**Kick-off: eighteen-pan eyeshadow palette**

Our colour team wants one palette that holds a full eye range: six matte, six glitter and six shimmer shades. It is for people who make up at home and now juggle loose singles. We plan 200,000 palettes a year. The colours are not replaced when they run out.

What it must do:

- Hold at least 1 g of each shade, in the trade's standard round pan, 26 mm across and 3 mm high. The standard well for it is 26.7 mm across and 4.4 mm deep.
- Show all the shades in the shop while shut.
- Fit our shelf tray and a handbag: at most 220 x 120 x 16 mm closed, and 200 g filled.
- Open past upright on a table without tipping over. The lid stays at whatever angle the user leaves it.
- Open with a thumb at 3 to 10 N, while the other hand holds the case, and press shut again without a separate fastening step.
- Bear 5 N pushed backwards on the lid's front edge when fully open, with the case held.
- Keep the lid off the colours when shut. Dust protection is enough, with no gap into the colours over 1 mm. It need not seal.
- Offer a flat area underneath for an 80 x 40 mm ingredients label.

We are a mid-sized cosmetics packaging maker. We have a toolroom, printing and hot foiling, metal pressing, blow and injection moulding, ultrasonic welding, filling and hand assembly. Suppliers bring us mirrors, magnets, springs, pins, adhesives, board, glass and blended cosmetic compounds.

The designer's answer:

**What the brief loads and limits**

Nothing here carries much force, but the levers are long. The lid has to cover three rows of wells, so its front edge sits about 100 mm from any rear hinge. In a case under 16 mm high, whatever stops the lid has only a few millimetres of arm. The 5 N push on the open lid is therefore the hardest load. The other difficult point is feel: the lid must hold at any angle and release at 3 to 10 N, across moulding tolerances.

**Six columns by three rows**

Two rows of nine would need 9 x 26.7 = 240 mm for the openings alone, over the 220 mm limit. Six by three fits, and gives each shade family its own row. Pitches of 31.5 and 29.2 mm leave 4.8 mm between columns and 2.5 mm between rows. The case becomes 198 mm long.

**Wells in their own insert**

The wells could be moulded straight into the base. Between four wells, however, the plastic would be about 16 mm across the diagonal and would sink. Coring it from below would leave an open honeycomb where the label goes. I put the wells in a separate insert, cored from below, and glue it into a plain tray. The base keeps a flat underside, broken only by an 11 mm dimple for its sprue.

The height adds up from there: 2 mm floor, 1.2 mm well floor and 4.4 mm well put the insert's face at 7.6 mm, and the base's rim is at 8 mm. The cake's surface lies 1.5 mm below the face, so spilt powder tends to stay in its own well.

**A clear lid that is light enough**

A glass top of the same 1.5 mm would add about 30 cm³ x 1.4 g/cm³ = 42 g to a 165 g palette and break the 200 g limit. The lid is clear SAN, 5.5 mm deep, with 1.5 mm top and walls. Closed height is 13.75 mm.

**How far it opens**

A lid that lies flat on the table needs no stop. But this lid's top is 8.75 mm from the hinge axis and the axis is 5 mm up. The ears lie under the lid, so raising the axis by 3.75 mm lifts the lid too and makes the case 17.5 mm high, over the limit. So the lid stops at 110°, past its balance.

A heel behind each pin meets the base's rear wall 3.9 mm below the axis. The heels swing on a 4.75 mm radius, so they clear the table by 0.25 mm. The lid's rear top edge is rounded at 1.3 mm, because a square one would touch the table at this angle.

At 5 N the heels take 5 x 100 / 3.9 = 128 N, or 64 N each. They bear 1.1 mm above the table, against the edge of the 2 mm floor and not against a free wall.

**Friction that holds the lid**

The lid weighs about 38 g, centred 46 mm from the axis: 0.37 N x 46 mm = 17 N mm. A solid pin could supply that drag by a tight fit, but the moulded holes vary by about 0.065 mm. A pin 0.01 mm tight would often be loose.

I use two coiled spring pins, ISO 8751, 1.5 x 16 mm. Free, they measure 1.62 to 1.75 mm, so they take up the scatter. Each sits in an 8 mm seat in the base's ear and reaches 4.4 mm into the lid. Behind their lead-ins both holes are 1.55 mm wide, and the lid's narrows to 1.48 mm at the pin's tip. The pin should stay fast in the longer seat while the lid drags on its tip. With an estimated 176 N of radial force in each lug and friction of 0.3, drag is 2 x 0.3 x 176 x 0.76 = 80 N mm.

**A catch made from the lid's own wall**

A magnet pair would add two pieces per case and show through the lid. Instead, a tab on the lid drops into a thumb recess and snaps over a small nib on the base.

Held to 0.2 mm each, lid and base could differ by 0.4 mm at the catch, and opening would take only about 1.4 N at the loosest. So each is held to 0.1 mm there, and the bead overlaps the crest by 0.5 mm. The tab is 1.1 mm thick, and the lid's wall above it is thinned to match. Wall and top then bend too, which matters because SAN is brittle.

The nib's ramps are 25° off vertical. At an estimated 11 N/mm, 0.5 mm of travel needs 5.5 N outward. With friction, opening takes 5.5 x tan(25° + 16.7°) = 4.9 N, plus 0.8 N of hinge drag and 0.2 N for the lid's weight: 5.9 N. The thumb pushes on a lip that stands 0.8 mm ahead of the tab, so it does not hold the tab in.

**Pans that do not flex under the cake**

Each pan is a 0.3 mm aluminium 3003-H14 cup with a ring raised 0.5 mm in its floor. The ring stiffens the floor, since a cake cracks when its pan bends. It holds about 1.2 cm³, enough for a 1.22 g fill at about 1 g/cm³. As the colours are not replaced, a dot of hot melt holds each pan.

**Making 200,000 a year**

Every made piece gets its own tool.

- Base: injection moulded ABS, with two side cores for the pin holes and a front slide for the recess and nib. Pockets in the ears prevent thick sections.
- Insert: injection moulded ABS in a two-plate tool. Webs join neighbouring wells where the steel between them would come to a knife edge.
- Lid: injection moulded SAN in a polished tool, with two side cores and a slide in front of the tab. The slide frees the tab first, so it can bend outward and the 0.25 mm bead strips from the core.
- Pans: blanked from strip, drawn, embossed, trimmed and tumbled to blunt the rim.
- Bought: the pins and the blended colour compounds, which we press into the pans.

The mouldings' walls have 1° of draft. The pin holes have 0.5° in the lid and none in the ears' seats.

The toolroom shifts the base's front slide, nib and recess together, until the first mouldings open at 6.5 N. From then on, mould temperature and packing pressure are kept steady, and the length from hinge to catch is gauged every shift, to hold each piece to 0.1 mm.

**Assembly keeps the powder until last**

1. Glue the insert into the base.
2. Set the lid between the ears and press in a pin from each side, flush with the case.
3. Try the swing and the catch.
4. Press the colours into their pans, away from the case.
5. Seat the filled pans on hot melt, clean, close and label.

**Check against the brief**

- Fill, at least 1 g a shade: met, 1.22 g.
- Standard pan and well: met, 26 x 3 mm in 26.7 x 4.4 mm.
- Shades visible when shut: met, all eighteen lie under the clear top.
- Size, 220 x 120 x 16 mm: met, 198 x 104.6 x 13.75 mm over lip and heels.
- Mass, 200 g: met. Base 52, insert 35, lid 38, pans 11 and fill 22 make 158 g. I allow 165 g with glue and label.
- Opens past upright without tipping: met, 110°, if the base is held while the lid is turned. The lid's tipping moment there is about 10 N mm, against about 55 N mm from the rest.
- Stays at any angle: to be tested. Drag is 80 N mm against 17 as drawn, but an estimated 19 at the loosest tolerances, before the plastic around the pins creeps. Holding isn't shown there: the drag left after creep must be worked out, and the lid's pin holes made narrower or held closer if it falls below 17.
- Opening force, 3 to 10 N: to be tested. As drawn it is 5.9 N, and the first mouldings are set to 6.5 N. Lid and base then match within 0.2 mm at the catch, and hinge drag varies by about 0.6 N either way. The least force is 6.5 - 0.2 x 11 x 0.89 - 0.6 = 3.9 N, and the most 6.5 + 0.2 x 11 x 0.89 + 0.6 = 9.1 N.
- Presses shut: met, by the snap catch. At the loosest tolerances the bead still overlaps the crest by 0.5 - 0.2 = 0.3 mm.
- 5 N on the open lid: to be tested. I estimate 40 MPa in the SAN, against a strength of 70. The pins' constant stress in the lugs comes on top, and must be added before the tool is released.
- Lid off the colours: met, 5.9 mm.
- Gaps up to 1 mm: met. As drawn the gap is about 0.7 mm behind the tab, and 0.25 mm at the rear rib. With a recess 2.5 mm deep, and lid and base 0.4 mm apart, the gap behind the tab would grow to about 1.2 mm. The recess is therefore 2.3 mm deep, and with the closer match the gap is at most 1.2 - 0.2 - 0.2 = 0.8 mm.
- Label area: met, over 90 x 90 mm flat on either side of the sprue's dimple.

Three weak spots remain. The open lid would probably crack at about 9 N, or sooner with the pins' stress added, because the low hinge leaves no room for a longer heel. The pins keep the clear lugs under constant stress, and the nib keeps the shut tab bent by about 0.3 mm, so first samples need checking for crazing. The hinge's drag exceeds the base's own weight moment, so the user must hold the base while opening.

Opening force, gap, the lid's hold and the 5 N push must be measured on first samples, before production starts.

design.py (build123d, millimetres) builds the pieces and their assembly, and ends with product, the parts list, where each made piece names the folder of its shop programs. Its other words: bodies: what moves as one, the first standing still; joins: how the copies of a body hold; joints: a tree, each at 0 in the pose drawn; holds_by: the pair that keeps a setting, or hand, or load; flexible: thin and springy; stops: copies that meet at the end of a range; followers: pushed along until they touch; order: each copy with the way it comes from, and how far; show: about six seconds of the product at work; limbs: a latch, tab or flap that bends as part of its piece; yearly: how many are made in a year; spec: the ratings, loads, sizes and flows of such a product; tolerances: datums, sizes and fits that matter, by piece.

FILE: design.py
"""Eyeshadow palette: eighteen pans in a moulded case with a clear hinged lid."""

from math import cos, degrees, radians, sin, sqrt, tan

from build123d import *


DRAFT, ROOT_R = 1, 0.5  # on all mouldings; radius of their inside corners

# Case outline, measured from the middle of the wells
LENGTH, FRONT, CORNER = 198, -49, 1.5

# Base
BASE_H, FLOOR = 8, 2
TRAY_BACK, EDGE = 48.5, 0.8
TRAY_L, TRAY_W, TRAY_R = 193, 90.5, 0.8
EAR_W, EAR_R = 11.3, 3
EAR_ROOT_R, FOOT_R = 0.2, 1  # under the ears, and along the foot of the rear wall
POCKET_L, POCKET_W, POCKET_Y = 7.7, 4.7, 49.8
POCKET_DEPTH = 4.5
SADDLE = 1.8  # plastic over and before the pin's axis, inside the pocket
RECESS_L, RECESS_D = 32, 2.3
RECESS_H = 6.7
DIMPLE_D, DIMPLE_H = 8, 0.5  # room for the base's gate mark, and for the insert's either way round
SPRUE_D, STUB_H = 4, 0.45  # the most that is left of the base's sprue

# Hinge
AXIS_Y, AXIS_Z = 50.7, BASE_H - EAR_R
PIN_D, PIN_L, PIN_END = 1.5, 16, 98.9  # ISO 8751 light coiled spring pin, pressed in flush with the side of the case
PIN_FREE, PIN_BORE = 1.68, 1.3  # the coil, 1.62 to 1.75 when free, takes up the fit
PIN_HOLE = 1.55  # the middle of the standard's 1.5 to 1.6, alike in ear and lug, since the ear sizes the coil
HOLE_DRAFT = 0.5  # the lug's hole narrows onto the pin's tip: the lid drags there, and the pin is fast in the longer ear
GRIP_L, GUIDE_D, MOUTH_D = 8, 1.8, 1.9  # length of the ear's seat, and the taper that leads to it
END_PLAY = 0.3  # between knuckle and ear
RIM_GAP = 0.25  # between the rims at the hinge, so that the lid lands at the front
LID_ANGLE = 88.5
LID_STOP = 110  # past its balance and short of the table, the lid's heels meet the base's rear wall

# Lid
LID_H, LID_WALL, LID_EDGE = 5.5, 1.5, 1.3
LID_TOP, LID_INSET = 1.5, 0.2  # the lid is a little shorter than the base
LID_REAR, KNUCKLE_H, KNUCKLE_R, LUG_L = 53, 4.6, 2, 8
HEEL_ARM, HEEL_R = 3.9, 0.4  # the tip of each heel bears so far under the axis
HOLE_DEPTH, LEAD_IN = 5, 0.2
RIB_Y, RIB_T = 46.8, 1  # closes the back of the case on the base's rear rim
LIP_L, LIP_D, LIP_H = 24, 0.8, 1.2  # for the thumb, ahead of the tab

# Catch
NIB_L, NIB_D, CREST_L = 8, 0.9, 5.5
NIB_Z, CREST_H, RAMP = 3.9, 0.2, 25  # height and land of the crest, slope of the ramps
TAB_L, TAB_T, TAB_END = 12, 1.1, 0.7  # the tab narrows to the nib's length, and ends so far under its bead's middle
FLEX_L = 14  # the wall over the tab is as thin as the tab
BEAD_L, BEAD_R, BEAD_H = 7, 0.9, 0.25  # low and flat enough to strip from the core once the tab's front is free
OVERLAP = 0.5  # the tab's travel, more than the 0.2 by which lid and base may differ in length from the hinge
CATCH_PLAY = 0.2  # the rims meet so far after the bead has seated

# Insert
COLUMNS, ROWS, PITCH_X, PITCH_Y = 6, 3, 31.5, 29.2
WELL_D, WELL_DEPTH = 26.7, 4.4  # standard well for a 26 mm pan
INSERT_WALL, INSERT_PLAY = 1.2, 0.4
SKIRT_T, SKIRT_CHAMFER = 1.4, 0.4  # the chamfer clears the tray's inside corner
WEB, SKIRT_WEB = 7, 11  # join the wells to each other and to the skirt

# Pan and cake
PAN_D, PAN_H, PAN_T, PAN_R = 26, 3, 0.3, 1.2  # standard 26 mm pan
RING_IN, RING_OUT, RING_H, RING_SLOPE = 4, 9.5, 0.5, 1.5  # stiffens the floor
CAKE_H, CAKE_GRAMS = 2.9, 1.22
FLAKES, FLAKE_D, FLAKE_TILT = 240, 1.1, 20  # the grain of the glitter

LEAN = tan(radians(DRAFT))
EAR_X = LENGTH / 2 - EAR_W
KNUCKLE_X = EAR_X - END_PLAY
DROP = EAR_R + RIM_GAP
NIB_Y = FRONT + RECESS_D - NIB_D
BEAD_Y = NIB_Y + OVERLAP - BEAD_R
BEAD_Z = NIB_Z - BASE_H - CATCH_PLAY - (BEAD_R + (BEAD_H - BEAD_R) * cos(radians(RAMP))) / sin(radians(RAMP))
TAB_H = TAB_END - BEAD_Z
LID_L = LENGTH - 2 * LID_INSET
LID_FRONT = NIB_Y + OVERLAP - BEAD_H - TAB_T - BEAD_Z * LEAN
STOP_Y = TRAY_BACK - (EAR_R + HEEL_ARM) * LEAN
HEEL = Vector(AXIS_Y, -DROP) + Vector(STOP_Y + HEEL_R - AXIS_Y, -HEEL_ARM).rotate(Axis.Z, LID_STOP)
INSERT_H = WELL_DEPTH + INSERT_WALL
INSERT_L, INSERT_W = TRAY_L - 2 * INSERT_PLAY, TRAY_W - 2 * INSERT_PLAY
LID_PLACE = Location((0, AXIS_Y, AXIS_Z), (-LID_ANGLE, 0, 0)) * Pos(0, -AXIS_Y, DROP)
FROM_FRONT, FROM_REAR = (Align.CENTER, Align.MIN), (Align.CENTER, Align.MAX)


def drafted(sketch, height, radius=0):
    """A level sketch extruded up or down, narrowing by the draft, with its far edges rounded."""
    solids = []
    for face in sketch.faces():
        pull = Plane(face.center(), z_dir=(0, 0, height))
        prism = Solid.extrude(face, (0, 0, height))
        prism = prism.draft(prism.faces().filter_by(Plane.XY, reverse=True), pull, DRAFT)
        solids.append(prism.fillet(radius, prism.faces().sort_by(Axis(pull.origin, pull.z_dir))[-1].edges()) if radius else prism)
    return solids


def on_axis(steps):
    """A round body along X, through (x, diameter) steps."""
    outline = [(steps[0][0], 0), *[(x, d / 2) for x, d in steps], (steps[-1][0], 0)]
    return Solid.revolve(Face(Wire.make_polygon(outline)), 360, Axis.X)


def ear_hole(start, end):
    """The pin hole of the right ear: a plain seat, and a taper outside it."""
    step = EAR_X + GRIP_L
    hole = on_axis([(start, PIN_HOLE), (step, PIN_HOLE), (step + LEAD_IN, GUIDE_D), (LENGTH / 2, MOUTH_D), (end, MOUTH_D)])
    return Pos(0, AXIS_Y, AXIS_Z) * hole


def lug_hole(end):
    """The blind, tapered pin hole of the lid's right lug."""
    mouth = KNUCKLE_X - DROP * LEAN
    floor_d = PIN_HOLE - 2 * (HOLE_DEPTH - LEAD_IN) * tan(radians(HOLE_DRAFT))
    hole = on_axis([(mouth - HOLE_DEPTH, floor_d), (mouth - LEAD_IN, PIN_HOLE), (mouth, MOUTH_D), (end, MOUTH_D)])
    return Pos(0, AXIS_Y, -DROP) * hole


def make_base():
    foot = (TRAY_BACK - BASE_H * LEAN, 0)
    ear_root = (TRAY_BACK - 2 * EAR_R * LEAN, AXIS_Z - EAR_R)
    with BuildPart() as base:
        # Body with two ears, which are round about the hinge
        with BuildSketch(Plane.XY.offset(BASE_H), mode=Mode.PRIVATE) as plan:
            with Locations((0, FRONT)):
                Rectangle(LENGTH, AXIS_Y + 2 * EAR_R - FRONT, align=FROM_FRONT)
            with Locations((0, TRAY_BACK)):
                RectangleRounded(2 * EAR_X, EAR_W, END_PLAY, align=FROM_FRONT, mode=Mode.SUBTRACT)
            fillet(plan.vertices().group_by(Axis.Y)[0], CORNER)
        add(drafted(plan.sketch, -BASE_H))
        with BuildSketch(Plane.YZ) as side:
            Polygon((FRONT - 1, 0), foot, ear_root, (AXIS_Y, AXIS_Z - EAR_R), (AXIS_Y, BASE_H), (FRONT - 1, BASE_H), align=None)
            fillet(side.vertices().sort_by_distance(foot)[0], FOOT_R)
            fillet(side.vertices().sort_by_distance(ear_root)[0], EAR_ROOT_R)
            with Locations((AXIS_Y, AXIS_Z)):
                Circle(EAR_R)
        extrude(amount=LENGTH, both=True, mode=Mode.INTERSECT)
        fillet(base.edges(), EDGE)
        # Tray and thumb recess
        with BuildSketch(Plane.XY.offset(BASE_H), mode=Mode.PRIVATE) as tray:
            RectangleRounded(TRAY_L, TRAY_W, TRAY_R)
        add(drafted(tray.sketch, FLOOR - BASE_H, ROOT_R), mode=Mode.SUBTRACT)
        with BuildSketch(Plane.XY.offset(BASE_H), mode=Mode.PRIVATE) as recess, Locations((0, FRONT)):
            RectangleRounded(RECESS_L, 2 * RECESS_D, TRAY_R)
        add(drafted(recess.sketch, -RECESS_H, ROOT_R), mode=Mode.SUBTRACT)
        with Locations((0, 0, FLOOR - DIMPLE_H / 2)), GridLocations(PITCH_X, 0, 2, 1):
            Cone(DIMPLE_D / 2 - 3 * DIMPLE_H, DIMPLE_D / 2, DIMPLE_H, mode=Mode.SUBTRACT)
        # Dimple under the floor, in which the sprue is cut off
        with Locations((0, 0, DIMPLE_H / 2)):
            Cone(DIMPLE_D / 2 + 3 * DIMPLE_H, DIMPLE_D / 2, DIMPLE_H, mode=Mode.SUBTRACT)
        with BuildSketch(Plane.XY.offset(DIMPLE_H)):
            Circle(SPRUE_D / 2)
        extrude(amount=-STUB_H, taper=DRAFT)
        # Pockets in the ears, each with a saddle over the pin
        with BuildPart(mode=Mode.SUBTRACT):
            with BuildSketch(Plane.XY.offset(BASE_H), mode=Mode.PRIVATE) as pockets:
                with Locations((0, POCKET_Y)), GridLocations(LENGTH - EAR_W, 0, 2, 1):
                    RectangleRounded(POCKET_L, POCKET_W, ROOT_R)
            add(drafted(pockets.sketch, -POCKET_DEPTH))
            with BuildSketch(Plane.YZ) as saddle:
                front, rear, top = AXIS_Y - SADDLE, AXIS_Y + EAR_R, AXIS_Z + SADDLE
                Polygon((front - top * LEAN, 0), (rear, 0), (rear, top), (front, top), align=None)
                fillet(saddle.vertices().group_by(Axis.Y)[-1].sort_by(Axis.X)[0], SADDLE)
            extrude(amount=LENGTH, both=True, mode=Mode.SUBTRACT)
        hole = ear_hole(EAR_X - 1, LENGTH / 2 + 1)
        add([hole, hole.mirror(Plane.YZ)], mode=Mode.SUBTRACT)
        # Nib of the catch, with a ramp above and below its crest
        depth = NIB_D + 0.1
        with BuildSketch(Plane.XZ.offset(-NIB_Y - depth)), Locations((0, NIB_Z + CREST_H / 2)):
            Rectangle(NIB_L, CREST_H + 2 * depth / tan(radians(RAMP)))
        with BuildSketch(Plane.XZ.offset(-NIB_Y)), Locations((0, NIB_Z + CREST_H / 2)):
            Rectangle(CREST_L, CREST_H)
        loft(ruled=True)
    return base.part


def make_lid():
    """The lid lying shut, with its rim on z = 0."""
    width, middle = LID_REAR - LID_FRONT, (LID_REAR + LID_FRONT) / 2
    knuckle_y = AXIS_Y - KNUCKLE_R - DROP * LEAN
    with BuildPart() as lid:
        with BuildSketch():
            with Locations((0, middle)):
                RectangleRounded(LID_L, width, CORNER)
        extrude(amount=LID_H, taper=DRAFT)
        fillet(lid.edges().group_by(Axis.Z)[-1], LID_EDGE)
        # Hollow, which leaves a lug for each pin and the rear rib, and thins the wall over the tab
        with BuildSketch(mode=Mode.PRIVATE) as lugs:
            with Locations((0, knuckle_y)), GridLocations(2 * KNUCKLE_X - LUG_L, 0, 2, 1):
                Rectangle(LUG_L, HEEL.X + 1 - knuckle_y, align=FROM_FRONT)
        with BuildSketch(mode=Mode.PRIVATE) as hollow:
            with Locations((0, middle)):
                RectangleRounded(LID_L - 2 * LID_WALL, width - 2 * LID_WALL, TRAY_R)
            with Locations((0, LID_FRONT + TAB_T)):
                Rectangle(FLEX_L, LID_WALL, align=FROM_FRONT)
            with Locations((0, RIB_Y)):
                Rectangle(LID_L, RIB_T, mode=Mode.SUBTRACT)
            add(lugs.sketch, mode=Mode.SUBTRACT)
        add(drafted(hollow.sketch, LID_H - LID_TOP, ROOT_R), mode=Mode.SUBTRACT)
        # Long knuckle: the rear wall runs down between the lugs, which are round about the hinge and carry the heels
        with BuildSketch(mode=Mode.PRIVATE) as bar, Locations((0, LID_REAR)):
            Rectangle(2 * KNUCKLE_X - LUG_L, LID_WALL, align=FROM_REAR)
        add(drafted(bar.sketch, -KNUCKLE_H))
        with BuildPart():
            add(drafted(lugs.sketch, -BASE_H))
            with BuildSketch(Plane.YZ):
                Polygon((knuckle_y, 0), (AXIS_Y, -DROP), (LID_REAR, 0), align=None)
                with Locations((AXIS_Y, -DROP)):
                    Circle(KNUCKLE_R)
                with Locations(HEEL):
                    Circle(HEEL_R)
                make_hull()
            extrude(amount=LENGTH, both=True, mode=Mode.INTERSECT)
        hole = lug_hole(EAR_X + 1)
        add([hole, hole.mirror(Plane.YZ)], mode=Mode.SUBTRACT)
        # Thumb lip
        with BuildSketch(mode=Mode.PRIVATE) as lip, Locations((0, LID_FRONT)):
            SlotOverall(LIP_L, 2 * LIP_D)
        add(drafted(lip.sketch, LIP_H, ROOT_R))
        # Tab of the catch, and its bead
        with BuildSketch(), Locations((0, LID_FRONT + TAB_T / 2)):
            Rectangle(TAB_L, TAB_T)
        with BuildSketch(Plane.XY.offset(-TAB_H)), Locations((0, LID_FRONT + TAB_T / 2)):
            Rectangle(NIB_L, TAB_T - 2 * TAB_H * LEAN)
        loft(ruled=True)
        with BuildSketch(Plane.YZ), Locations((BEAD_Y, BEAD_Z)):
            Circle(BEAD_R)
            with Locations((BEAD_R, 0)):
                Rectangle(2 * BEAD_H + 0.1, 2 * BEAD_R, mode=Mode.INTERSECT)
        extrude(amount=BEAD_L / 2, both=True)
    return lid.part


def make_insert():
    with BuildPart() as insert:
        with BuildSketch():
            RectangleRounded(INSERT_L, INSERT_W, ROOT_R)
        extrude(amount=INSERT_H, taper=DRAFT)
        chamfer(insert.edges().group_by(Axis.Z)[0], SKIRT_CHAMFER)
        # Wells
        with BuildSketch(Plane.XY.offset(INSERT_H), mode=Mode.PRIVATE) as wells:
            with GridLocations(PITCH_X, PITCH_Y, COLUMNS, ROWS):
                Circle(WELL_D / 2)
        add(drafted(wells.sketch, -WELL_DEPTH, ROOT_R), mode=Mode.SUBTRACT)
        # Hollow underside, between the wells and the skirt
        with BuildSketch(mode=Mode.PRIVATE) as hollow:
            Rectangle(INSERT_L - 2 * SKIRT_T, INSERT_W - 2 * SKIRT_T)
            with GridLocations(PITCH_X, PITCH_Y, COLUMNS, ROWS):
                Circle(WELL_D / 2 + INSERT_WALL - INSERT_H * LEAN, mode=Mode.SUBTRACT)
            with GridLocations(PITCH_X, PITCH_Y, COLUMNS, ROWS - 1):
                Rectangle(WEB, WEB, mode=Mode.SUBTRACT)
            with GridLocations(PITCH_X, INSERT_W, COLUMNS, 2):
                Rectangle(SKIRT_WEB, SKIRT_WEB, mode=Mode.SUBTRACT)
        add(drafted(hollow.sketch, INSERT_H - INSERT_WALL, ROOT_R / 2), mode=Mode.SUBTRACT)
    return insert.part


def make_pan():
    ring = [(RING_IN, 0), (RING_IN + RING_SLOPE, RING_H), (RING_OUT - RING_SLOPE, RING_H), (RING_OUT, 0)]
    with BuildPart() as pan:
        with BuildSketch(Plane.XZ) as section:
            Polygon((0, 0), *ring, (PAN_D / 2, 0), (PAN_D / 2, PAN_H), (0, PAN_H), align=None)
            fillet([v for v in section.vertices() if v.X > 0 and v.Y < PAN_H], PAN_R)
        revolve(axis=Axis.Z)
        offset(amount=-PAN_T, openings=pan.faces().sort_by(Axis.Z)[-1])
    return pan.part


def make_cake():
    """The colour as it lies pressed in its pan."""
    with BuildPart() as cake:
        with BuildSketch():
            Circle((PAN_D - PAN_T) / 2)
        extrude(amount=CAKE_H)
        add(make_pan(), mode=Mode.SUBTRACT)
    return cake.solids().sort_by(SortBy.VOLUME)[-1]


def make_glitter():
    """A cake whose face is broken up by flakes, scattered along a sunflower spiral."""
    reach = PAN_D / 2 - FLAKE_D
    flakes = [Rot(Z=137.5 * n) * Pos(reach * sqrt(n / FLAKES), 0, CAKE_H - 0.05) * Rot(Z=n * n) * Rot(X=FLAKE_TILT)
              for n in range(1, FLAKES + 1)]
    with BuildPart() as glitter:
        add(make_cake())
        with BuildSketch(*flakes):
            RegularPolygon(FLAKE_D / 2, 6)
        extrude(amount=FLAKE_D / 2, mode=Mode.SUBTRACT)
    return glitter.part


def make_pin():
    with BuildPart() as pin:
        with BuildSketch():
            Circle(PIN_FREE / 2)
        extrude(amount=PIN_L)
        chamfer(pin.edges().filter_by(GeomType.CIRCLE), PIN_D / 10)
        Hole(PIN_BORE / 2)
    return pin.part


# The shades, row by row from the rear left
SHADES = {
    "Matte brick": "#8c504f", "Matte rose": "#ce9f9f", "Matte coral": "#c47b73",
    "Matte sand": "#c59f8c", "Matte clay": "#ba7668", "Matte plum": "#975d6a",
    "Glitter garnet": "#7d4844", "Glitter gold": "#ac806b", "Glitter sage": "#858f8a",
    "Glitter champagne": "#b18473", "Glitter lilac": "#b695a3", "Glitter indigo": "#312942",
    "Shimmer chestnut": "#8a5754", "Shimmer mocha": "#a3746e", "Shimmer russet": "#b86f67",
    "Shimmer peach": "#f6b894", "Shimmer taupe": "#947372", "Shimmer wine": "#8e5656",
}

if __name__ == "__main__":
    pan, cake, glitter, pin = make_pan(), make_cake(), make_glitter(), make_pin()
    wells = [Pos((column - (COLUMNS - 1) / 2) * PITCH_X, ((ROWS - 1) / 2 - row) * PITCH_Y, FLOOR + INSERT_WALL)
             for row in range(ROWS) for column in range(COLUMNS)]
    assembly = Compound(children=[
        Location() * make_base(),  # Base-1
        Location((0, 0, FLOOR)) * make_insert(),  # Insert-1
        LID_PLACE * make_lid(),  # Lid-1
        *[Location((side * PIN_END, AXIS_Y, AXIS_Z), (0, -side * 90, 0)) * pin for side in (-1, 1)],  # Hinge pin
        *[well * pan for well in wells],  # Pan
        wells[0] * cake,  # Matte brick-1
        wells[1] * cake,  # Matte rose-1
        wells[2] * cake,  # Matte coral-1
        wells[3] * cake,  # Matte sand-1
        wells[4] * cake,  # Matte clay-1
        wells[5] * cake,  # Matte plum-1
        wells[6] * glitter,  # Glitter garnet-1
        wells[7] * glitter,  # Glitter gold-1
        wells[8] * glitter,  # Glitter sage-1
        wells[9] * glitter,  # Glitter champagne-1
        wells[10] * glitter,  # Glitter lilac-1
        wells[11] * glitter,  # Glitter indigo-1
        wells[12] * cake,  # Shimmer chestnut-1
        wells[13] * cake,  # Shimmer mocha-1
        wells[14] * cake,  # Shimmer russet-1
        wells[15] * cake,  # Shimmer peach-1
        wells[16] * cake,  # Shimmer taupe-1
        wells[17] * cake,  # Shimmer wine-1
    ])

FILLED = [(f"Pan-{n}", f"{shade}-1") for n, shade in enumerate(SHADES, 1)]
SHUT, WIDE = -LID_ANGLE - degrees(RIM_GAP / (AXIS_Y - FRONT - EDGE)), LID_STOP - LID_ANGLE
TAB_ROOT = LID_H - LID_TOP - ROOT_R

product = {
    "name": "Eyeshadow palette with eighteen pans",
    "yearly": 200000,
    "pieces": {
        "Base": {"folder": "base", "material": "ABS", "finish": "#e3c2be plastic"},
        "Insert": {"folder": "insert", "material": "ABS", "finish": "#ecd9d4 plastic"},
        "Lid": {"folder": "lid", "material": "SAN", "finish": "clear"},
        "Pan": {"folder": "pan", "material": "aluminium 3003-H14", "finish": "aluminium"},
        # The pin's coil gives across its diameter only
        "Hinge pin": {"bought": f"coiled spring pin ISO 8751 {PIN_D} x {PIN_L}", "material": "stainless spring steel 301",
                      "finish": "stainless steel", "flexible": True},
        **{shade: {"bought": f"eyeshadow compound, {shade.lower()}, {CAKE_GRAMS} g", "grams": CAKE_GRAMS, "finish": f"{colour} paint",
                   "material": "glitter in cosmetic gel" if shade.startswith("Glitter") else "pressed cosmetic powder"}
           for shade, colour in SHADES.items()},
    },
    "bodies": {"case": ["Base-1"], "lid": ["Lid-1"]},
    "joins": [
        ["Insert-1", "Base-1", "glue"],
        ["Hinge pin-1", "Base-1", "press"],
        ["Hinge pin-2", "Base-1", "press"],
        *[[pan, "Insert-1", "glue"] for pan, _ in FILLED],  # a dot of hot melt, drawn with no thickness
        *[[cake, pan, "press"] for pan, cake in FILLED],  # compacted in the pan and held by its binder, with no fit
    ],
    # Both pins drag alike
    "joints": [{"name": "lid", "type": "hinge", "on": "case", "moves": "lid", "at": [0, AXIS_Y, AXIS_Z], "axis": [-1, 0, 0],
                "range": [SHUT, WIDE], "holds_by": ["Hinge pin-1", "Lid-1"]}],
    "stops": [{"joint": "lid", "at": end, "between": ["Lid-1", "Base-1"]} for end in (SHUT, WIDE)],
    # The lid's front wall and top bend with the tab, and take most of its travel
    "limbs": [{"name": "catch", "of": "Lid-1", "box": [[-TAB_L / 2 - 0.1, LID_FRONT - 0.01, -TAB_H - 1], [TAB_L / 2 + 0.1, NIB_Y + 1, TAB_ROOT - 0.01]],
               "at": (LID_PLACE * Pos(0, LID_FRONT + TAB_T / 2, TAB_ROOT)).position, "axis": [-1, 0, 0], "range": [0, 3.5]}],
    "followers": [{"joint": "catch", "between": ["catch", "Base-1"], "toward": -1}],
    "order": [
        {"put": ["Base-1"]},
        {"put": ["Insert-1"], "from": [0, 0, 1], "travel": 15},
        {"put": ["Lid-1"], "from": [0, 1, 0], "travel": 15},
        {"put": ["Hinge pin-1"], "from": [-1, 0, 0], "travel": 20},
        {"put": ["Hinge pin-2"], "from": [1, 0, 0], "travel": 20},
        # Each cake is dosed loose into its pan and pressed there
        *[step for pan, cake in FILLED for step in (
            {"group": f"filled {pan}", "steps": [{"put": [pan]}, {"put": [cake], "from": [0, 0, 1], "travel": 8}]},
            {"put": [f"@filled {pan}"], "from": [0, 0, 1], "travel": 15})],
    ],
    "show": [
        {"move": {"lid": SHUT + 3}, "seconds": 1.5},
        {"move": {"lid": SHUT}, "seconds": 0.7},
        {"move": {"lid": SHUT + 3}, "seconds": 0.7},
        {"move": {"lid": WIDE}, "seconds": 2},
        {"move": {"lid": 0}, "seconds": 1},
    ],

    # The pin holes set the hinge's drag, and the catch is placed from them
    "tolerances": {
        "Base": {"datums": [[0, RIB_Y, BASE_H], [EAR_X + GRIP_L / 2, AXIS_Y, AXIS_Z]],
                 "features": [*[{"at": [side * (EAR_X + GRIP_L / 2), AXIS_Y, AXIS_Z], "size": [-0.03, 0.035]} for side in (-1, 1)],
                              {"at": [NIB_L, FRONT + RECESS_D - (BASE_H - NIB_Z) * LEAN, NIB_Z], "place": 0.1}]},
        "Lid": {"datums": [[0, RIB_Y, 0], [KNUCKLE_X - HOLE_DEPTH / 2, AXIS_Y, -DROP]],
                "features": [*[{"at": [side * (KNUCKLE_X - HOLE_DEPTH / 2), AXIS_Y, -DROP], "size": [-0.035, 0.03]} for side in (-1, 1)],
                             {"at": [0, LID_FRONT + TAB_T - TAB_H / 2 * LEAN, -TAB_H / 2], "place": 0.1}]},
    },
    # The open lid bears 5 N at its edge against the stop; on a table the case tips long before that
    "spec": {"size": [LENGTH, None, None], "grams": 165, "loads": [{"joint": "lid", "newtons": 5}]},
}
